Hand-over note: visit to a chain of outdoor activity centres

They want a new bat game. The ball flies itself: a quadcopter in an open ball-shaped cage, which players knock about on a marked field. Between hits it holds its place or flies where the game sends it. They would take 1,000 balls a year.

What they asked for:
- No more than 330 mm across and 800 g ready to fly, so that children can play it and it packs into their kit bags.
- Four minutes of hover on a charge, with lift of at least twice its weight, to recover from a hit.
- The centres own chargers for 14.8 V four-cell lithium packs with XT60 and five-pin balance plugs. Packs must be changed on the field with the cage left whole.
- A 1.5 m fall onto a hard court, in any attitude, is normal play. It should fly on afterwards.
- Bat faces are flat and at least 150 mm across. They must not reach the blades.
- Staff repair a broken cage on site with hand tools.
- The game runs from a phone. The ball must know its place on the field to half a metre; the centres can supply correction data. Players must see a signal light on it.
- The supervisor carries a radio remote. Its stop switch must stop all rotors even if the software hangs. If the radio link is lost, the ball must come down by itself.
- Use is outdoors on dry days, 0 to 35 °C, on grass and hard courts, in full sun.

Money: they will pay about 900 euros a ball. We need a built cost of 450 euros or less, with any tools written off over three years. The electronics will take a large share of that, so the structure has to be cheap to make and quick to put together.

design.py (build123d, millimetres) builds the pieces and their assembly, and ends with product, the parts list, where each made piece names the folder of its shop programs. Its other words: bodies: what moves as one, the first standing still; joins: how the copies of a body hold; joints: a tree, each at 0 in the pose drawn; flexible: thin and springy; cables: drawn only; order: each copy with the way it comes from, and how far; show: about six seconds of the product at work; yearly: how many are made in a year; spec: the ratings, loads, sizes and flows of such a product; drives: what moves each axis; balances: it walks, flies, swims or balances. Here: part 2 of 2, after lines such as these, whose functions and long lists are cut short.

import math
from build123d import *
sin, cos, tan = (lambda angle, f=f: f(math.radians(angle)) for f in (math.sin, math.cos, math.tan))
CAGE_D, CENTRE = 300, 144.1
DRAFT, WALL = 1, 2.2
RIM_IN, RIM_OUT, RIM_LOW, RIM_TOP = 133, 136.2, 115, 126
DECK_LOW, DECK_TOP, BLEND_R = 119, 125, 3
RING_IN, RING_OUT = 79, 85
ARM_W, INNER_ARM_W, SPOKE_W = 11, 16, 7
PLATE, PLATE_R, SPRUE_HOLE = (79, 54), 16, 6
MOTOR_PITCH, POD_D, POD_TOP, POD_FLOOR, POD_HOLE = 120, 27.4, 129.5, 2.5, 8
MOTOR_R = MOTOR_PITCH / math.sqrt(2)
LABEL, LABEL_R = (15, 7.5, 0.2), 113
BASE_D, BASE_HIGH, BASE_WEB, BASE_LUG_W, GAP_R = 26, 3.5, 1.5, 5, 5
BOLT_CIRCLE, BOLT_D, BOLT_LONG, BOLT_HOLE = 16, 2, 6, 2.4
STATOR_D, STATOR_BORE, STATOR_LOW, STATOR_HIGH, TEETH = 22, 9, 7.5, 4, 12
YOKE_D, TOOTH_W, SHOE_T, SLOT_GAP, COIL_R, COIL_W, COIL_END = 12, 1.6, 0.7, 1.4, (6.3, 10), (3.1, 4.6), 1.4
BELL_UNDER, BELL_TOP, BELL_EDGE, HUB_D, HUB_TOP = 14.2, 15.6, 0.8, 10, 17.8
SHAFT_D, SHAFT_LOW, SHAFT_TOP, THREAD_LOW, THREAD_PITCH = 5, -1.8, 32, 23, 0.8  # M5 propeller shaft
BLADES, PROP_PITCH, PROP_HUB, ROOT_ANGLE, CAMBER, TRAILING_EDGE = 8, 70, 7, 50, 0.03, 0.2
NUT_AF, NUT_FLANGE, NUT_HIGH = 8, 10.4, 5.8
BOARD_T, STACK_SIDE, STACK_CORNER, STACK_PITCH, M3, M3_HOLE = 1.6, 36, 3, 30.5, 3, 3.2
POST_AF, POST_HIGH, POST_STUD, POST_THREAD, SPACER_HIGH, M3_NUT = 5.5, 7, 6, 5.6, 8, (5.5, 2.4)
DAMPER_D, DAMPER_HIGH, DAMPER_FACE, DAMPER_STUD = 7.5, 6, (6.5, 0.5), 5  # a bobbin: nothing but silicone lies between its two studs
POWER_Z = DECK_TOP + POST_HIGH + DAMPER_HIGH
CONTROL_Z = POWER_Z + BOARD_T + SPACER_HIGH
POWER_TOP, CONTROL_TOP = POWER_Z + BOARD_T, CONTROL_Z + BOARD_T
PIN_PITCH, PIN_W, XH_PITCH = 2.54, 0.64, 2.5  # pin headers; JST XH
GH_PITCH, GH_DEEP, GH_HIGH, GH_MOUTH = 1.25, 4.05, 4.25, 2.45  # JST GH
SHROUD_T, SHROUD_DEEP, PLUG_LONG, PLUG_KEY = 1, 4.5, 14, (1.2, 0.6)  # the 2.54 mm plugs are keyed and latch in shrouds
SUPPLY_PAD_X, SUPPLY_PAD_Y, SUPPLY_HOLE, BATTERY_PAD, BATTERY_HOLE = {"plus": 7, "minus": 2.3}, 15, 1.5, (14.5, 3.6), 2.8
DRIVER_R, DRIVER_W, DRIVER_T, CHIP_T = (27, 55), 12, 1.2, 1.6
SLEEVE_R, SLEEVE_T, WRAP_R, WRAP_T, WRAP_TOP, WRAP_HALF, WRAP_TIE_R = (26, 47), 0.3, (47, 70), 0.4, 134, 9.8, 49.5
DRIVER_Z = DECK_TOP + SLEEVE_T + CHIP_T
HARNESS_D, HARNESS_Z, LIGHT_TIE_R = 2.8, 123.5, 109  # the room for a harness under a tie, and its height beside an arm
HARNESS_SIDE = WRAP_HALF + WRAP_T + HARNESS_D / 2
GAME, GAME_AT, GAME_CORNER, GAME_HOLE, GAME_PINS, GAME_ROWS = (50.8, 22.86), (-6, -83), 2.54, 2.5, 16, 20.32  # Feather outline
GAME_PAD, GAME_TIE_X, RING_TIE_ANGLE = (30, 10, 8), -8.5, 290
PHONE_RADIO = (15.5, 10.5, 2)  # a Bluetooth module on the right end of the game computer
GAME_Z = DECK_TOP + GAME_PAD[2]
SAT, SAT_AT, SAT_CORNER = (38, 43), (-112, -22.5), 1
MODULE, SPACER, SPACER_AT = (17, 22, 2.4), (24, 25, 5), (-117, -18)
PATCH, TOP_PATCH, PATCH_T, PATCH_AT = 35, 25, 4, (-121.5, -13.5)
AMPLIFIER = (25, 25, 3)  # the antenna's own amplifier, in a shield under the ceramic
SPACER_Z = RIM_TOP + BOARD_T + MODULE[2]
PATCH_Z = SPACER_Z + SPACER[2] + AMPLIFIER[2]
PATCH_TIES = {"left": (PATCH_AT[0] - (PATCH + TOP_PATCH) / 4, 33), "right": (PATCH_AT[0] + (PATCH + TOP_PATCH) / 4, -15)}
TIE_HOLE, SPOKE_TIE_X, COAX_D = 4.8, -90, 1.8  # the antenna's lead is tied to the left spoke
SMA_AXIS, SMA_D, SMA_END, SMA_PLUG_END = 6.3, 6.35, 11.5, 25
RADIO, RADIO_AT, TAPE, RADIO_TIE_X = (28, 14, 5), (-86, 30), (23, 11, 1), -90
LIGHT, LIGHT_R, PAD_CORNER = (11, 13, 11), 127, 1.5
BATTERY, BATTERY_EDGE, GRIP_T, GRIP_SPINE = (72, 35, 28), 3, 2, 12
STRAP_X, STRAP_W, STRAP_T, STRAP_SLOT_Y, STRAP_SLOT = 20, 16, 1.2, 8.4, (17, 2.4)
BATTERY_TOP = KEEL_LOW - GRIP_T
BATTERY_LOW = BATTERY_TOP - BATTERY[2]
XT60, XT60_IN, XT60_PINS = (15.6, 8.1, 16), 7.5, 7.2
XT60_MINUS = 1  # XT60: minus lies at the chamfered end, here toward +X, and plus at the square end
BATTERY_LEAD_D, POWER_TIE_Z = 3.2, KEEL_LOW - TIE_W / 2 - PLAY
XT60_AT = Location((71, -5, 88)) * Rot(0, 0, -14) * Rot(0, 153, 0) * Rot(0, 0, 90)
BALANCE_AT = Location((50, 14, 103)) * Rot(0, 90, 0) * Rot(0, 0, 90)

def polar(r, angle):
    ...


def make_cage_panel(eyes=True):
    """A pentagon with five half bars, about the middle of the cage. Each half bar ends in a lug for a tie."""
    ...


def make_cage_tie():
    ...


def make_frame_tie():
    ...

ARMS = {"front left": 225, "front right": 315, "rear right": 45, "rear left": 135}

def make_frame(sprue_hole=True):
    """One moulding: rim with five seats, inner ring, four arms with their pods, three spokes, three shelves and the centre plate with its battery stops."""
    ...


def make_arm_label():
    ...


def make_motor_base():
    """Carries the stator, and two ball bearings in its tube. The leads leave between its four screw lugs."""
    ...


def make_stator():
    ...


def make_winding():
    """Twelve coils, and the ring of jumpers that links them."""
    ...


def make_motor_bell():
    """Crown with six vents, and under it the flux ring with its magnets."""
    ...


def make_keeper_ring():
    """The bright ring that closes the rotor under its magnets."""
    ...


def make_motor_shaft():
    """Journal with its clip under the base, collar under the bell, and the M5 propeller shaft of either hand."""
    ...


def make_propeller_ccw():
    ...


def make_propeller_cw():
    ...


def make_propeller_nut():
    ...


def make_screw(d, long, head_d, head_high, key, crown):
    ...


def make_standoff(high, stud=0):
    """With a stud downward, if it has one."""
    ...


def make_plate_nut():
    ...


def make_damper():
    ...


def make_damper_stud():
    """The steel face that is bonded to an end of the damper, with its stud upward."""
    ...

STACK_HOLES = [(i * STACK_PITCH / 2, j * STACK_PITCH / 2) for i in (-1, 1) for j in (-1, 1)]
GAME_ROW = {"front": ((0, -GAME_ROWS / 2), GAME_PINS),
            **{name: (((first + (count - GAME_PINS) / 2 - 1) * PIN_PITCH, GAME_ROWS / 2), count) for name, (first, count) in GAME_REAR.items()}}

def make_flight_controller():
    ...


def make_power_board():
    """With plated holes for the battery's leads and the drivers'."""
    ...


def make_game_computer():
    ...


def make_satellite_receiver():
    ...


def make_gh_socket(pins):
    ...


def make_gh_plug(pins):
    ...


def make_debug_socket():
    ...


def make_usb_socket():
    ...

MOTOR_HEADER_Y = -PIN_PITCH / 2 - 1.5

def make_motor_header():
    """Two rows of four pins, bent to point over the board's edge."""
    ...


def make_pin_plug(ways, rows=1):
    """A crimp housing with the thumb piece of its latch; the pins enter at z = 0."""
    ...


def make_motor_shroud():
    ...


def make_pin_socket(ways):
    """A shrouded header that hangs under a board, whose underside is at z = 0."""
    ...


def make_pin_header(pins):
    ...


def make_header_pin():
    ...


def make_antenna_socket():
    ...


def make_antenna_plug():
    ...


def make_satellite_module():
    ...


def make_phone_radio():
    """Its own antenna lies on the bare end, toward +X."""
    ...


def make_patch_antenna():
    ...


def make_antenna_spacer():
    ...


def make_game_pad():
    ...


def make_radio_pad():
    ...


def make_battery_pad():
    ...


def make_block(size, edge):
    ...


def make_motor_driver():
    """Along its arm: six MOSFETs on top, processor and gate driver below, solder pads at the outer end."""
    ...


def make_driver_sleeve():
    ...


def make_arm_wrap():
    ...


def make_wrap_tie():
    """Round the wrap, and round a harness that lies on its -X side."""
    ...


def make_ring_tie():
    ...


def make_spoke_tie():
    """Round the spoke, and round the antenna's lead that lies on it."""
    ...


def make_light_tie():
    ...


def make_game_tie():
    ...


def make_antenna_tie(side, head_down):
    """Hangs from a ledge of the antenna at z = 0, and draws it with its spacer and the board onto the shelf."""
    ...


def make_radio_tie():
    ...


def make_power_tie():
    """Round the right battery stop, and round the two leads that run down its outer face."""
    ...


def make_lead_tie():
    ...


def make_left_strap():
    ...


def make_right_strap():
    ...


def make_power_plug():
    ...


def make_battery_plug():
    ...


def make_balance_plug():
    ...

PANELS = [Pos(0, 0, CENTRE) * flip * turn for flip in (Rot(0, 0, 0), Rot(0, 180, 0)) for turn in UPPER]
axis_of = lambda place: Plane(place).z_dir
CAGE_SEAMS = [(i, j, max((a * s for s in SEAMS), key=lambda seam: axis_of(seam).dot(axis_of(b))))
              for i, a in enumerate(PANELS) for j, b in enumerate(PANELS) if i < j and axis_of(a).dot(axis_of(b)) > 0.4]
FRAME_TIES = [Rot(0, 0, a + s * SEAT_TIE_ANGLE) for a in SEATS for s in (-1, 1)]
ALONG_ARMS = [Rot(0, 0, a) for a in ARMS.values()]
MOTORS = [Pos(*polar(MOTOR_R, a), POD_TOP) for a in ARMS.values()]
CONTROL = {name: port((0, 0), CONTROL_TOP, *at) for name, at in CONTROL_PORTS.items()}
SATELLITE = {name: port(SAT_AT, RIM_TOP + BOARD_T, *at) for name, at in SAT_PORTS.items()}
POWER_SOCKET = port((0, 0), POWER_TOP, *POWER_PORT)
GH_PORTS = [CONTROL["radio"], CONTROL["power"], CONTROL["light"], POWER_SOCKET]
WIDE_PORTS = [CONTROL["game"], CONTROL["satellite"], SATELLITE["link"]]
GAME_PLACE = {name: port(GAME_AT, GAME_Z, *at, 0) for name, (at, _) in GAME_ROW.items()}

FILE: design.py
HEADER_PINS = [(row, GAME_PLACE[row] * at) for row in ("front", "header") for at in GridLocations(PIN_PITCH, 1, GAME_ROW[row][1], 1).locations]
GAME_PLUG = {name: GAME_PLACE[name] * Pos(0, 0, -PIN_PITCH) for name in ("supply", "link")}
MOTOR_PLUG = CONTROL["motors"] * Pos(0, MOTOR_HEADER_Y - PIN_PITCH, PIN_PITCH) * Rot(-90, 0, 0) * Rot(0, 0, 180)
ANTENNA_PLUG = SATELLITE["antenna"] * Pos(0, 0, SMA_AXIS) * Rot(90, 0, 0)
BUNDLE, BUNDLE_DIP = (3, 30, 133), 45
ACROSS = Rot(0, 0, 90)
# Each wrap tie holds a harness: the satellite link, the game link, the light's and the radio's. The ring tie holds the game link again
WRAP_TIES = [arm * Pos(WRAP_TIE_R, 0, 0) * Rot(0, 0, 90 * side) for arm, side in zip(ALONG_ARMS, (1, 1, 1, -1))]
RING_TIE = Rot(0, 0, RING_TIE_ANGLE) * Pos((RING_IN + RING_OUT) / 2, 0, 0)
LIGHT_TIE, SPOKE_TIE = ALONG_ARMS[2] * Pos(LIGHT_TIE_R, 0, 0) * ACROSS, Pos(SPOKE_TIE_X, 0, 0) * Rot(0, 0, -90)
ANTENNA_TIES = {side: Pos(x, 0, PATCH_Z + PATCH_T) * Rot(0, -lean, 0) * ACROSS for side, (x, lean) in PATCH_TIES.items()}

if __name__ == "__main__":
    panel, cage_tie, frame_tie, label = make_cage_panel(), make_cage_tie(), make_frame_tie(), make_arm_label()
    base, stator, winding, bell, shaft = make_motor_base(), make_stator(), make_winding(), make_motor_bell(), make_motor_shaft()
    keeper, ccw, cw, nut = make_keeper_ring(), make_propeller_ccw(), make_propeller_cw(), make_propeller_nut()
    motor_screw, top_screw, plate_nut = make_screw(BOLT_D, BOLT_LONG, 3.8, 2, 1.5, 0.2), make_screw(M3, 5, 5.7, 1.65, 2, 1.3), make_plate_nut()
    post, spacer, damper, damper_stud = make_standoff(POST_HIGH, POST_STUD), make_standoff(SPACER_HIGH), make_damper(), make_damper_stud()
    driver, driver_sleeve, wrap, wrap_tie = make_motor_driver(), make_driver_sleeve(), make_arm_wrap(), make_wrap_tie()
    gh_socket, gh_plug, wide_socket, wide_plug, header_pin = make_gh_socket(4), make_gh_plug(4), make_gh_socket(6), make_gh_plug(6), make_header_pin()
    assembly = Compound(children=[
        Pos(0, 0, 0) * make_frame(),  # Frame-1
        *[at * panel for at in PANELS],  # Cage panel
        *[at * cage_tie for _, _, at in CAGE_SEAMS],  # Cage tie
        *[at * frame_tie for at in FRAME_TIES],  # Frame tie
        *[at * Pos(LABEL_R, 0, DECK_TOP) * label for at in ALONG_ARMS],  # Arm label
        *[at * base for at in MOTORS],  # Motor base
        *[at * stator for at in MOTORS],  # Motor stator
        *[at * winding for at in MOTORS],  # Motor winding
        *[at * shaft for at in MOTORS[::2]],  # Right-hand shaft
        *[at * shaft for at in MOTORS[1::2]],  # Left-hand shaft
        *[at * bell for at in MOTORS],  # Motor bell
        *[at * keeper for at in MOTORS],  # Keeper ring
        *[at * Pos(0, 0, HUB_TOP) * Rot(0, 0, 30) * ccw for at in MOTORS[::2]],  # Propeller CCW
        *[at * Pos(0, 0, HUB_TOP) * Rot(0, 0, 5) * cw for at in MOTORS[1::2]],  # Propeller CW
        *[at * Pos(0, 0, HUB_TOP + PROP_HUB) * nut for at in MOTORS[::2]],  # Right-hand nut
        *[at * Pos(0, 0, HUB_TOP + PROP_HUB) * nut for at in MOTORS[1::2]],  # Left-hand nut
        *[at * Pos(*polar(BOLT_CIRCLE / 2, 90 * k), -POD_FLOOR) * Rot(180, 0, 0) * motor_screw for at in MOTORS for k in range(4)],  # Motor screw, thread lock
        *[Pos(*at, DECK_TOP - WALL - M3_NUT[1]) * plate_nut for at in STACK_HOLES],  # Plate nut, thread lock
        *[Pos(*at, DECK_TOP) * post for at in STACK_HOLES],  # Lower standoff, thread lock
        *[Pos(*at, DECK_TOP + POST_HIGH) * damper for at in STACK_HOLES],  # Damper
        *[Pos(*at, z) * Rot(turn, 0, 0) * damper_stud for at in STACK_HOLES for z, turn in ((DECK_TOP + POST_HIGH, 180), (POWER_Z, 0))],  # Damper stud
        Pos(0, 0, POWER_Z) * make_power_board(),  # Power board-1
        *[Pos(*at, POWER_TOP) * spacer for at in STACK_HOLES],  # Upper standoff, thread lock
        Pos(0, 0, CONTROL_Z) * make_flight_controller(),  # Flight controller-1
        *[Pos(*at, CONTROL_TOP) * top_screw for at in STACK_HOLES],  # Stack screw, thread lock
        *[at * gh_socket for at in GH_PORTS],  # Signal socket
        *[at * gh_plug for at in GH_PORTS],  # Signal plug
        *[at * wide_socket for at in WIDE_PORTS],  # Wide signal socket
        *[at * wide_plug for at in WIDE_PORTS],  # Wide signal plug
        CONTROL["debug"] * make_debug_socket(),  # Debug socket-1
        CONTROL["usb"] * make_usb_socket(),  # USB socket-1
        CONTROL["motors"] * make_motor_header(),  # Motor header-1
        MOTOR_PLUG * make_motor_shroud(),  # Motor header shroud-1
        MOTOR_PLUG * make_pin_plug(4, 2),  # Motor plug-1
        *[at * driver for at in ALONG_ARMS],  # Motor driver
        *[at * driver_sleeve for at in ALONG_ARMS],  # Driver sleeve
        *[at * wrap for at in ALONG_ARMS],  # Arm wrap
        *[at * wrap_tie for at in WRAP_TIES],  # Wrap tie
        Pos(*GAME_AT, DECK_TOP) * make_game_pad(),  # Game pad-1
        Pos(*GAME_AT, GAME_Z) * make_game_computer(),  # Game computer-1
        Pos(GAME_AT[0] + (GAME[0] - PHONE_RADIO[0]) / 2, GAME_AT[1], GAME_Z + BOARD_T) * make_phone_radio(),  # Phone radio-1
        GAME_PLACE["front"] * make_pin_header(GAME_PINS),  # Front header-1
        GAME_PLACE["header"] * make_pin_header(GAME_ROW["header"][1]),  # Rear header-1
        *[at * header_pin for _, at in HEADER_PINS],  # Header pin
        GAME_PLACE["supply"] * make_pin_socket(GAME_ROW["supply"][1]),  # Supply socket-1
        GAME_PLUG["supply"] * make_pin_plug(GAME_ROW["supply"][1]),  # Supply plug-1
        GAME_PLACE["link"] * make_pin_socket(GAME_ROW["link"][1]),  # Link socket-1
        GAME_PLUG["link"] * make_pin_plug(GAME_ROW["link"][1]),  # Link plug-1
        Pos(GAME_TIE_X, 0, 0) * ACROSS * make_game_tie(),  # Game tie-1
        RING_TIE * make_ring_tie(),  # Ring tie-1
        Pos(*SAT_AT, RIM_TOP) * make_satellite_receiver(),  # Satellite receiver-1
        SATELLITE["antenna"] * make_antenna_socket(),  # Antenna socket-1
        ANTENNA_PLUG * make_antenna_plug(),  # Antenna plug-1
        Pos(*SPACER_AT, RIM_TOP + BOARD_T) * make_satellite_module(),  # Satellite module-1
        Pos(*SPACER_AT, SPACER_Z) * make_antenna_spacer(),  # Antenna spacer-1
        Pos(*PATCH_AT, PATCH_Z) * make_patch_antenna(),  # Patch antenna-1
        ANTENNA_TIES["left"] * make_antenna_tie("left", 11),  # Left antenna tie-1
        ANTENNA_TIES["right"] * make_antenna_tie("right", 3),  # Right antenna tie-1
        SPOKE_TIE * make_spoke_tie(),  # Spoke tie-1
        Pos(*RADIO_AT, DECK_TOP) * make_radio_pad(),  # Radio pad-1
        Pos(*RADIO_AT, DECK_TOP + TAPE[2]) * make_block(RADIO, 1.5),  # Radio receiver-1
        Pos(RADIO_TIE_X, RADIO_AT[1], 0) * ACROSS * make_radio_tie(),  # Radio tie-1
        ALONG_ARMS[2] * Pos(LIGHT_R, 0, DECK_TOP) * make_block(LIGHT, 1.5),  # Game light-1
        LIGHT_TIE * make_light_tie(),  # Light tie-1
        Pos(0, 0, BATTERY_TOP) * make_battery_pad(),  # Battery pad-1
        Pos(0, 0, BATTERY_LOW) * make_block(BATTERY, BATTERY_EDGE),  # Battery-1
        Pos(-STRAP_X, 0, 0) * make_left_strap(),  # Left strap-1
        Pos(STRAP_X, 0, 0) * make_right_strap(),  # Right strap-1
        XT60_AT * make_power_plug(),  # Power plug-1
        Pos(0, 0, POWER_TIE_Z) * ACROSS * Rot(90, 0, 0) * make_power_tie(),  # Power tie-1
        XT60_AT * Pos(0, 0, XT60[2]) * make_battery_plug(),  # Battery plug-1
        BALANCE_AT * make_balance_plug(),  # Balance plug-1
        Pos(BUNDLE[0], -BUNDLE[1], BUNDLE[2]) * Rot(BUNDLE_DIP - 180, 0, 0) * make_lead_tie(),  # Lead tie-1
    ])


# ---------------------------------------------------------------- leads

LEAD_COLOURS = {"red": "#f0381e", "black": "#1c1c1e", "yellow": "#e0c020", "white": "#ecece8"}


def spot(place, x=0, y=0, z=0):
    return (place * Pos(x, y, z)).position


def lead(d, colour, points, start, end, set_ways=None):
    """A lead through points of the frame; it leaves the first along start, and meets the last along end. set_ways fixes its way at other points."""
    points = [Vector(p) for p in points]
    ways = [start, *((b - a).normalized() + (c - b).normalized() for a, b, c in zip(points, points[1:], points[2:])), end]
    ways = [Vector((set_ways or {}).get(k, way)).normalized() for k, way in enumerate(ways)]
    return {"d": d, "finish": f"{LEAD_COLOURS[colour]} plastic", "through": [["frame", list(p), list(w)] for p, w in zip(points, ways)]}


def plug_end(place, across=0):
    return spot(place, across, -GH_MOUTH - 2.4, 2)


def under_tie(place, out, z, across=0, up=0):
    """The middle of the room for a harness under the tie at that place, and the way through it."""
    return spot(place, across - out, 0, z + up), Plane(place).y_dir


def battery_leads():
    # The power plug's leads pass their tie downward, and the pack's are cut so short that the stiff loop can't turn back up to a propeller
    axis, (x, y), d, bend = axis_of(XT60_AT), BATTERY_PAD, BATTERY_LEAD_D, 3 * BATTERY_LEAD_D
    for side, colour in ((-XT60_MINUS, "red"), (XT60_MINUS, "black")):
        pole, tied_at = XT60_AT * Pos(side * XT60_PINS / 2, 0, 0), Vector((PLATE[0] + d) / 2, side * d / 2, POWER_TIE_Z)
        yield lead(d, colour, [(x, side * y, POWER_TOP + d / 2), (26, side * y, POWER_TOP + 0.5), tied_at + (0, 0, 8), tied_at, (55, side * y - 2, 101), spot(pole)],
                   (1, 0, 0), axis, {1: (1, 0, -0.3), 2: (0, 0, -1), 3: (0, 0, -1), 4: (1, 0, -0.4)})
        turn = [spot(pole, 0, bend * (cos(a) - 1), 2 * XT60[2] - XT60_IN + bend * sin(a)) for a in range(0, 180, 34)]
        yield lead(d, colour, [*turn, (45, side * y, BATTERY_LOW - 1.2), (BATTERY[0] / 2, side * y, BATTERY_LOW + 4)], axis, (-1, 0, 0), dict.fromkeys((5, 6), (-0.6, 0.1, 0.8)))
    for k in range(5):
        pin = spot(BALANCE_AT, (k - 2) * XH_PITCH)
        yield lead(1.1, "black" if k else "red", [(BATTERY[0] / 2, 10 + (k - 2) * 1.2, pin.Z), pin], (1, 0, 0), (1, 0, 0))


def driver_leads():
    pads, beside = DRIVER_Z + DRIVER_T + 1.2, DRIVER_W / 2 + 2.1
    for arm, column in zip(ALONG_ARMS, (1, 0, 3, 2)):
        out = Plane(arm).x_dir
        sx, sy = math.copysign(1, out.X), math.copysign(1, out.Y)
        side, middle = sx * sy, BUNDLE[0] * (sy < 0)
        for pole, colour, gap, z in (("plus", "red", 3.5, DECK_TOP + 3.9), ("minus", "black", 1.2, DECK_TOP + 1.6)):
            x = sx * SUPPLY_PAD_X[pole]
            yield lead(2.2, colour, [(x, sy * SUPPLY_PAD_Y, POWER_TOP + 1.2), (middle + sx * gap, sy * BUNDLE[1], BUNDLE[2]), (middle / 2 + sx * (gap + 9), sy * 38.5, z - 1.5),
                                     spot(arm, WRAP_R[0], side * beside, z), spot(arm, DRIVER_R[1] - 1, side * (beside - 1), z)],
                       (0, sy, 0.15), out, {1: (0, sy * cos(BUNDLE_DIP), -sin(BUNDLE_DIP))})
        for k in (-1, 0, 1):
            yield lead(1.3, "black", [spot(arm, DRIVER_R[1] - 2, 3.4 * k, pads + 0.6), spot(arm, MOTOR_R - BASE_D / 2, 1.6 * k, POD_TOP + BASE_WEB + 0.9),
                                      spot(arm, MOTOR_R - COIL_R[0] - 0.6, 1.6 * k, POD_TOP + STATOR_LOW - COIL_END - 0.3)], out, out * 0.5 + Vector(0, 0, 1))
        first = spot(MOTOR_PLUG, (1.5 - column) * PIN_PITCH, 0, -PLUG_LONG)
        # The signals for the left arms pass under the power board, between its posts
        under = [(37.3, first.Y + 1.5, 146.5), (29, 8.5 + 0.8 * sy, 138), (18, 5 + 1.2 * sy, 132), (0, 1.5 * sy, 129), (-20, 7 * sy, 129), (-31, 18 * sy, 128)]
        way = under if sx < 0 else [(37.5, first.Y + 2.5 * sy, 146.5), (36.5, 2 + sy * 14, 136)]
        yield lead(1.2, "yellow", [first, *way, spot(arm, WRAP_R[0] - 5, -side * beside, DRIVER_Z + 1), spot(arm, DRIVER_R[1] - 2, -side * (beside - 1.3), DRIVER_Z + 1)], (1, 0, 0), out)


def signal_leads():
    # Between its plugs and ties, no lead is long enough to reach a propeller or a bell
    wrap = lambda k, *shift: under_tie(WRAP_TIES[k], HARNESS_SIDE, HARNESS_Z, *shift)
    bar = lambda place, half, *shift: under_tie(place, half + HARNESS_D / 2, HARNESS_Z - 0.6, *shift)
    # Game link: contact of the flight controller's socket, and plug and way at the game computer, for 5 V, ground, send and receive
    for k, (colour, contact, plug, way) in enumerate((("red", 1, "supply", -0.5), ("black", 6, "supply", 0.5), ("black", 2, "link", -1), ("black", 3, "link", 0))):
        across, (inside, up) = (contact - 3.5) * GH_PITCH, (1.1 * (k % 2 - 0.5), 1.1 * (k // 2 - 0.5))
        (first, inward), (second, around) = wrap(1, inside, up), bar(RING_TIE, (RING_OUT - RING_IN) / 2, inside, up)
        pin, drop = spot(GAME_PLUG[plug], way * PIN_PITCH, 0, -PLUG_LONG), Vector(20.8 - up, second.Y - 0.5, 116.5)
        turn = (pin + drop) / 2 - (0, 0, 6.3 - 1.5 * inside) if plug == "link" else Vector(13, drop.Y + 3, 107)
        below = [turn] if plug == "link" else [turn, pin + (6, inside, -6 + inside)]
        yield lead(1.1, colour, [plug_end(WIDE_PORTS[0], across), (9.5 + across, -28.5, 143), (15 + across / 2, -31.5 - up, 129), first - (5, -5, 0.5), first, first + (8, -15, 0), second, drop, *below, pin],
                   (0, -1, 0), (0, 0, 1), {3: -inward, 4: -inward, 6: -around, 7: (0, 0, -1), 8: (-1, 0, 0), 7 + len(below): (-1, 0, 0)})
    # Each of the next four is a harness of three to six cores, drawn as one lead
    yield lead(1.8, "red", [plug_end(POWER_SOCKET), (-28, 7, 142), (-27, 21, 145), (-14, 28, 150), plug_end(CONTROL["power"])], (-1, 0, 0), (0, -1, 0))
    first, inward = wrap(0)
    yield lead(2.2, "white", [plug_end(SATELLITE["link"]), (-67, -36.5, 126.5), first, (-35, -16, 132), (-29, -8, 147), plug_end(CONTROL["satellite"])], (1, 0, 0), (1, 0, 0), {2: inward})
    first, outward = wrap(3)
    yield lead(1.8, "red", [(RADIO_AT[0] + RADIO[0] / 2, RADIO_AT[1], DECK_TOP + 3.5), (-57, 33, 125), first, (-35, 16, 132), (-29, 8, 147), plug_end(CONTROL["radio"])],
               (1, 0, 0), (1, 0, 0), {2: -outward})
    (first, inward), (second, _), arm = wrap(2), bar(LIGHT_TIE, ARM_W / 2), ALONG_ARMS[2]
    yield lead(1.6, "black", [plug_end(CONTROL["light"]), (37, -7, 147), (44, 6, 136), (40, 18, 126), first, spot(arm, 70, -HARNESS_SIDE, DECK_LOW + 0.5), spot(arm, MOTOR_R, -HARNESS_SIDE, DECK_LOW - 1.5),
                              spot(arm, 99, -HARNESS_SIDE + 2, DECK_LOW + 0.5), second, spot(arm, LIGHT_R - LIGHT[0] / 2, 1.5 - LIGHT[1] / 2, DECK_TOP + 3)],
               (1, 0, 0), (1, 1, 0), {4: -inward, 8: -inward})
    amplifier = (PATCH_AT[0] + AMPLIFIER[0] / 2, -3, PATCH_Z - AMPLIFIER[2] / 2)
    yield lead(COAX_D, "black", [spot(ANTENNA_PLUG, 0, 0, SMA_PLUG_END), (-64.5, -13, 131), (-76, -1, 127), (SPOKE_TIE_X, 0, DECK_TOP + COAX_D / 2), (-99.5, 0, 131), amplifier],
               (1, 0, 0), (-1, -0.2, 0.2), {3: (-1, 0.05, 0)})


# ---------------------------------------------------------------- product

def copies(name, count, first=1):
    return [f"{name}-{k}" for k in range(first, first + count)]


def tapped(d, pitch, low, high, male=False, at=(0, 0)):
    return {"male": male, "d": d, "pitch": pitch, "from": [*at, low], "to": [*at, high]}


def motor_parts(k):
    """The copies of motor k, counted from 0."""
    hand, number = ("Right-hand", "Left-hand")[k % 2], k // 2 + 1
    return {"fixed": [f"Motor {name}-{k + 1}" for name in ("base", "stator", "winding")], "turning": [f"Motor bell-{k + 1}", f"Keeper ring-{k + 1}", f"{hand} shaft-{number}"],
            "nut": f"{hand} nut-{number}", "propeller": f"Propeller {('CCW', 'CW')[k % 2]}-{number}", "screws": copies("Motor screw, thread lock", 4, 4 * k + 1)}


def put(names, way=(0, 0, 1), travel=20):
    return {"put": [names] if isinstance(names, str) else names, "from": list(way), "travel": travel}


def tied(names, how="tied"):
    return {"put": [names] if isinstance(names, str) else names, "in_place": how}


MOTOR_PARTS = {name: motor_parts(k) for k, name in enumerate(ARMS)}
SOCKETS = {"Flight controller-1": [*copies("Signal socket", 3), *copies("Wide signal socket", 2), "Debug socket-1", "USB socket-1", "Motor header-1"], "Power board-1": ["Signal socket-4"],
           "Satellite receiver-1": ["Wide signal socket-3", "Antenna socket-1", "Satellite module-1"], "Game computer-1": [*copies("Header pin", len(HEADER_PINS)), "Supply socket-1", "Link socket-1"]}
HOUSINGS = {"Flight controller-1": ["Motor header shroud-1"], "Game computer-1": ["Front header-1", "Rear header-1"]}
SEAT_PANELS = [f"Cage panel-{8 + -k % 5}" for k in range(5)]
SPIN = {f"{name} rotor": (-1) ** k for k, name in enumerate(ARMS)}
NYLON_TIE = {"bought": "cable tie 2.5 x 100, nylon", "material": "PA6", "finish": "white plastic", "flexible": True}
BLACK_TIE = NYLON_TIE | {"finish": "black plastic"}
PALE, DARK = {"material": "PA6", "finish": "#efe9d6 plastic"}, {"material": "PA6", "finish": "black plastic"}
ANODISED = {"material": "aluminium 6061-T6", "finish": "black anodised"}
MOTOR = {"bought": "brushless outrunner motor 2204, 2400 KV, 14.8 V, 15 A, sensorless, balanced, M5 shaft, in pairs of left and right hand"}
SHAFT = MOTOR | {"material": "stainless steel 420", "finish": "stainless steel", "grams": 3.5, "threads": [tapped(SHAFT_D, THREAD_PITCH, THREAD_LOW, SHAFT_TOP, True)]}
PROPELLER = {"material": "PC", "finish": "#62626a clear"}
DAMPER = {"bought": "damping bobbin 7.5 x 6 with two M3 studs, silicone 30 Shore A"}
HEADER = {"bought": "breakaway pin header, 2.54 mm"}
MOTOR_HEADER = {"bought": "angled pin header 2 x 4, 2.54 mm, with keyed shroud"}
NUT = {"material": "aluminium 6061-T6", "grams": 0.6, "threads": [tapped(SHAFT_D, THREAD_PITCH, 0, NUT_HIGH)]}

product = {
    "name": "Caged ball quadcopter drone",
    "yearly": 1000,
    "pieces": {
        "Frame": {"folder": "frame", "material": "PA6", "finish": "black plastic"},
        "Cage panel": {"folder": "cage_panel", "material": "PC", "finish": "white plastic"},  # a plastic that bears blows, frost and sun
        "Flight controller": {"folder": "flight_controller", "material": "FR4", "finish": "black plastic"},
        "Power board": {"folder": "power_board", "material": "FR4", "finish": "black plastic"},
        "Game computer": {"folder": "game_computer", "material": "FR4", "finish": "black plastic"},
        "Satellite receiver": {"folder": "satellite_receiver", "material": "FR4", "finish": "#d8281e plastic"},
        "Battery pad": {"folder": "battery_pad", "material": "rubber EPDM", "finish": "black rubber"},
        "Game pad": {"folder": "game_pad", "material": "foam", "finish": "black foam"},
        "Antenna spacer": {"folder": "antenna_spacer", "material": "foam", "finish": "black foam"},
        "Radio pad": {"folder": "radio_pad", "material": "foam", "finish": "black foam"},
        "Motor base": MOTOR | ANODISED | {"grams": 5, "threads": [tapped(BOLT_D, 0.4, 0, BASE_HIGH, at=polar(BOLT_CIRCLE / 2, 90 * k)) for k in range(4)]},
        "Motor stator": MOTOR | {"material": "electrical steel M270-35A", "finish": "steel", "grams": 5},
        "Motor winding": MOTOR | {"material": "copper", "finish": "copper", "grams": 4},
        "Motor bell": MOTOR | ANODISED | {"grams": 9},
        "Keeper ring": MOTOR | {"material": "aluminium 6061-T6", "finish": "aluminium", "grams": 0.7},
        "Right-hand shaft": SHAFT,
        "Left-hand shaft": SHAFT,
        "Propeller CCW": {"bought": "propeller 76 x 70, 8 blades, 5 mm bore, anticlockwise, balanced"} | PROPELLER,
        "Propeller CW": {"bought": "propeller 76 x 70, 8 blades, 5 mm bore, clockwise, balanced"} | PROPELLER,
        "Right-hand nut": {"bought": "flanged lock nut M5, aluminium", "finish": "#c8182c paint"} | NUT,
        "Left-hand nut": {"bought": "flanged lock nut M5 left-hand, aluminium", "finish": "black paint"} | NUT,
        "Motor screw, thread lock": {"bought": "ISO4762 M2x6"},
        "Plate nut, thread lock": {"bought": "ISO4032 M3"},
        "Stack screw, thread lock": {"bought": "ISO7380 M3x5", "finish": "blackened steel"},
        "Lower standoff, thread lock": {"bought": "hexagon standoff M3 x 7 with 6 mm stud, aluminium",
                                        "threads": [tapped(M3, 0.5, POST_HIGH - POST_THREAD, POST_HIGH), tapped(M3, 0.5, -POST_STUD, 0, True)]} | ANODISED,
        "Upper standoff, thread lock": {"bought": "hexagon standoff M3 x 8, aluminium", "threads": [tapped(M3, 0.5, 0, SPACER_HIGH)]} | ANODISED,
        "Damper": DAMPER | {"material": "silicone", "finish": "#f03020 rubber"},
        "Damper stud": DAMPER | {"material": "stainless steel 304", "finish": "stainless steel", "threads": [tapped(M3, 0.5, 0, DAMPER_STUD, True)]},
        "Signal socket": {"bought": "socket JST GH SM04B-GHS-TB", "grams": 0.2} | PALE,
        "Signal plug": {"bought": "latching plug JST GH GHR-04V-S", "grams": 0.1} | PALE,
        "Wide signal socket": {"bought": "socket JST GH SM06B-GHS-TB", "grams": 0.3} | PALE,
        "Wide signal plug": {"bought": "latching plug JST GH GHR-06V-S", "grams": 0.1} | PALE,
        "Debug socket": {"bought": "socket JST XH B4B-XH-A", "grams": 0.4} | PALE,
        "USB socket": {"bought": "socket USB micro-B", "finish": "nickel", "grams": 0.3},
        "Motor header": MOTOR_HEADER | {"finish": "brass", "grams": 0.6},
        "Motor header shroud": MOTOR_HEADER | DARK,
        "Motor plug": {"bought": "latching crimp plug, 2 x 4 ways, 2.54 mm, keyed", "grams": 1} | DARK,
        "Front header": HEADER | DARK | {"grams": 0.3},
        "Rear header": HEADER | DARK | {"grams": 0.2},
        "Header pin": HEADER | {"material": "brass C260", "finish": "nickel"},
        **{f"{name.title()} socket": {"bought": f"socket with keyed shroud, {GAME_ROW[name][1]} ways, 2.54 mm", "grams": 0.3} | DARK for name in GAME_PLUG},
        **{f"{name.title()} plug": {"bought": f"latching crimp plug, {GAME_ROW[name][1]} ways, 2.54 mm, keyed", "grams": 0.3} | DARK for name in GAME_PLUG},
        "Motor driver": {"bought": "brushless motor driver (ESC) 20 A, 14.8 V, sensorless, DShot", "finish": "#3a3a40 plastic", "grams": 3.5},
        "Driver sleeve": {"bought": "heat-shrink sleeve 16 mm, clear", "material": "PVC", "finish": "clear", "flexible": True},
        "Arm wrap": {"bought": "insulating tape, PVC", "material": "PVC", "finish": "black plastic", "flexible": True},
        "Antenna socket": {"bought": "angled socket SMA", "finish": "nickel", "grams": 3.5, "threads": [{"male": True, "d": SMA_D, "pitch": 0.706, "from": [0, 5 - SMA_END, SMA_AXIS], "to": [0, -SMA_END, SMA_AXIS]}]},
        "Antenna plug": {"bought": "crimp plug SMA with boot", "finish": "dark grey paint", "grams": 2.5, "threads": [tapped(SMA_D, 0.706, SMA_END - 5, SMA_END)]},
        "Satellite module": {"bought": "GNSS module u-blox ZED-F9P, 3.3 V", "finish": "nickel", "grams": 2},
        "Phone radio": {"bought": "Bluetooth LE module Raytac MDBT50Q, 3.3 V, with antenna", "finish": "nickel", "grams": 0.6},
        "Patch antenna": {"bought": "active stacked ceramic GNSS patch antenna 35 x 35, L1 and L2, gain 28 dB, 3 V 15 mA by its coaxial lead", "finish": "#e0a580 plastic", "grams": 29},
        "Radio receiver": {"bought": "radio receiver 2.4 GHz, 5 V, with serial and switch outputs, in a sleeve", "finish": "#b8b8b0 plastic", "grams": 3},
        "Game light": {"bought": "RGB LED module with diffuser, 5 V 0.3 W", "finish": "white plastic", "grams": 1.5},
        "Arm label": {"bought": "self-adhesive label 15 x 7.5, red", "material": "PVC", "finish": "#e8301e plastic"},
        "Battery": {"bought": "lithium-polymer battery 4S 14.8 V 1.3 Ah 75C, with balance lead", "finish": "#26262a plastic", "grams": 145},
        "Power plug": {"bought": "plug XT60 male, 60 A", "material": "PA6", "finish": "#e8a020 plastic", "grams": 3.3},
        "Battery plug": {"bought": "plug XT60 female, 60 A", "material": "PA6", "finish": "#e8a020 plastic", "grams": 3.5},
        "Balance plug": {"bought": "plug JST XH XHP-5", "material": "PA6", "finish": "white plastic", "grams": 0.5},
        **{name: {"bought": f"hook-and-loop battery strap 16 x {long} with buckle", "material": "fabric", "finish": "black fabric", "grams": 4} for name, long in (("Left strap", 250), ("Right strap", 300))},
        **{name: NYLON_TIE for name in ("Cage tie", "Frame tie", "Radio tie", "Lead tie")},
        **{f"{side.title()} antenna tie": NYLON_TIE | {"bought": "cable tie 2.5 x 200, nylon"} for side in PATCH_TIES},
        **{name: BLACK_TIE for name in ("Wrap tie", "Ring tie", "Spoke tie", "Light tie", "Power tie")},
        "Game tie": BLACK_TIE | {"bought": "cable tie 2.5 x 150, nylon"},
    },
    "bodies": {"frame": ["Frame-1"], **{f"{name} rotor": [*m["turning"], m["propeller"], m["nut"]] for name, m in MOTOR_PARTS.items()}},
    "joins": [
        *([f"Cage tie-{k + 1}", f"Cage panel-{n + 1}", "tie"] for k, (i, j, _) in enumerate(CAGE_SEAMS) for n in (i, j)),
        *([f"Frame tie-{k + 1}", other, "tie"] for k in range(len(FRAME_TIES)) for other in ("Frame-1", SEAT_PANELS[k // 2])),
        *([socket, owner, "solder"] for owner, sockets in SOCKETS.items() for socket in sockets),
        *([f"{kind} plug-{k}", f"{kind} socket-{k}", "press"] for kind, count in (("Signal", len(GH_PORTS)), ("Wide signal", len(WIDE_PORTS)), ("Supply", 1), ("Link", 1)) for k in range(1, count + 1)),
        ["Battery plug-1", "Power plug-1", "press"], ["Motor plug-1", "Motor header-1", "press"],
        *([f"Header pin-{k}", "Front header-1" if row == "front" else "Rear header-1", "press"] for k, (row, _) in enumerate(HEADER_PINS, 1)),
        *(join for k in range(1, 5) for join in ([f"Driver sleeve-{k}", f"Motor driver-{k}", "crimp"], [f"Driver sleeve-{k}", "Frame-1", "glue"], [f"Arm wrap-{k}", "Frame-1", "glue"],
                                                 [f"Wrap tie-{k}", f"Arm wrap-{k}", "tie"], [f"Arm label-{k}", "Frame-1", "glue"])),
        ["Game pad-1", "Frame-1", "glue"], ["Game pad-1", "Game computer-1", "glue"], ["Phone radio-1", "Game computer-1", "solder"], ["Game tie-1", "Game computer-1", "tie"], ["Game tie-1", "Frame-1", "tie"],
        *([tie, "Frame-1", "tie"] for tie in ("Ring tie-1", "Spoke tie-1", "Light tie-1", "Power tie-1", "Radio tie-1")), ["Radio tie-1", "Radio receiver-1", "tie"],
        ["Antenna spacer-1", "Satellite module-1", "glue"], ["Antenna spacer-1", "Patch antenna-1", "glue"],
        # The antenna's ties squeeze the satellite receiver between spacer and shelf
        *([f"{side.title()} antenna tie-1", other, "tie"] for side in PATCH_TIES for other in ("Patch antenna-1", "Frame-1")),
        ["Radio pad-1", "Frame-1", "glue"], ["Radio pad-1", "Radio receiver-1", "glue"], ["Game light-1", "Frame-1", "glue"], ["Battery pad-1", "Frame-1", "glue"],
        *([strap, other, "tie"] for strap in ("Left strap-1", "Right strap-1") for other in ("Frame-1", "Battery-1")),
    ],
    "joints": [{"name": f"{name} rotor", "type": "hinge", "on": "frame", "moves": f"{name} rotor", "at": list(at.position), "axis": [0, 0, 1]} for name, at in zip(ARMS, MOTORS)],
    # Direct drive, 4 mN m an ampere. The ball hovers at 19,500 rpm, 20 mN m and 5 A; full throttle gives 29,000 rpm, 45 mN m, 12 A and 4.2 N a rotor (14 A on a fresh pack)
    "drives": [{"joint": f"{name} rotor", "by": [m["fixed"][1], m["turning"][0]], "rated": 0.025, "peak": 0.045, "speed": 180000, "brake": False} for name, m in MOTOR_PARTS.items()],
    "balances": True,
    # 14.8 V, 30 A lasting and 56 A at peak: battery, XT60 plugs (the main switch), 14 AWG leads, power board with 2 x 40 A fuses against a dead short,
    # then a 25 A fuse and an 18 AWG pair to each 20 A driver, and three 22 AWG phases to its motor.
    # 5 V, 0.6 A (the GH contacts bear 1 A): converter on the power board, with the voltage and current signals to the flight controller, and on to game computer and light.
    # The flight controller, satellite receiver and radio take it or USB through a diode each, so that USB feeds nothing else; the game computer has two diodes of its own.
    # 3.3 V: a regulator on each logic board; the satellite module feeds the antenna's amplifier through its lead. The drivers sense their rotors by back-EMF.
    # Each takes DShot and signal ground from the one keyed motor plug by a twisted pair, drawn as one yellow lead
    # The pack has no guard of its own, and is unplugged after play. The flight controller lands the ball at 3.4 V a cell; at rest the converter shuts off at 12.9 V (3.2 V a cell),
    # and the drivers, left without a signal, sound their motors until the plug is pulled. The charger watches each cell by the balance plug.
    # Gyro, accelerometer and barometer sit on the flight controller, above the dampers. The compass sits on the satellite receiver, far from the heavy leads, and is read by I2C through its link.
    # When the radio link is lost, the ball holds its place for three seconds and then lands. The stop switch on the remote raises the radio's switch output, which is wired to the break input
    # of the timer that makes DShot: that ends all four signals whatever the program does, and the drivers stop.
    "cables": [*battery_leads(), *driver_leads(), *signal_leads()],

    "order": [
        *({"group": owner[:-2].lower(), "steps": [{"put": [owner]}, *([put("Phone radio-1")] if owner == "Game computer-1" else []), put(sockets + HOUSINGS.get(owner, []), (0, 0, -1 if owner == "Game computer-1" else 1))]} for owner, sockets in SOCKETS.items()),
        *({"group": f"driver {k}", "steps": [{"put": [f"Motor driver-{k}"]}, put(f"Driver sleeve-{k}", -Plane(arm).x_dir, 25)]} for k, arm in enumerate(ALONG_ARMS, 1)),
        {"put": ["Frame-1"]}, put(copies("Arm label", 4)),
        *(step for m in MOTOR_PARTS.values() for step in (put(m["fixed"] + m["turning"]), put(m["screws"], (0, 0, -1)))),
        *(put(f"@driver {k}") for k in range(1, 5)), tied(copies("Arm wrap", 4), "wound"),
        put(copies("Lower standoff, thread lock", 4)), put(copies("Plate nut, thread lock", 4), (0, 0, -1)), put("Battery pad-1", (0, 0, -1)), put(copies("Damper", 4) + copies("Damper stud", 8)),
        put("@power board"), put(copies("Upper standoff, thread lock", 4)), put("@flight controller"), put(copies("Stack screw, thread lock", 4)), tied("Lead tie-1"),
        put("Game pad-1"), put("@game computer"), tied("Game tie-1"),
        put("@satellite receiver"), put("Antenna spacer-1"), put("Patch antenna-1"), tied(["Left antenna tie-1", "Right antenna tie-1"]), put("Antenna plug-1", (1, 0, 0), 8),
        put("Radio pad-1"), put("Radio receiver-1"), tied("Radio tie-1"), put("Game light-1"),
        *(put(f"{kind} plug-{k}", -Plane(at).y_dir, 6) for kind, ports in (("Signal", GH_PORTS), ("Wide signal", WIDE_PORTS)) for k, at in enumerate(ports, 1)),
        put("Motor plug-1", (1, 0, 0), 8), put(["Supply plug-1", "Link plug-1"], (0, 0, -1), 8), put("Power plug-1", axis_of(XT60_AT)),
        tied([*copies("Wrap tie", 4), "Ring tie-1", "Spoke tie-1", "Light tie-1", "Power tie-1"]),
        put([m["propeller"] for m in MOTOR_PARTS.values()]), put([m["nut"] for m in MOTOR_PARTS.values()]),
        put("Battery-1", (0, 0, -1), 30), tied(["Left strap-1", "Right strap-1"], "threaded"), put("Balance plug-1", (1, 0, 0)),
        *(put(f"Cage panel-{k + 1}", axis_of(PANELS[k]), 40) for k in range(7, 12)), tied(copies("Frame tie", 10)),
        *(put(f"Cage panel-{k + 1}", axis_of(PANELS[k]), 40) for k in (6, 1, 2, 3, 4, 5, 0)), tied(copies("Cage tie", 30)), put("Battery plug-1", axis_of(XT60_AT), 12),
    ],
    "show": [{"move": {name: way * turns for (name, way), turns in zip(SPIN.items(), angles)}, "seconds": 1.5, "steady": True}
             for angles in ((360,) * 4, (1440,) * 4, (2880, 2160, 2880, 2160), (4320, 3600, 3600, 2880))],
    "spec": {"size": [CAGE_D, CAGE_D, 2 * CENTRE], "grams": 710, "volts": 14.8, "watts": 245, "run_hours": 0.067, "use": "outdoor", "drop_mm": 1500, "rpm": 32000},
}
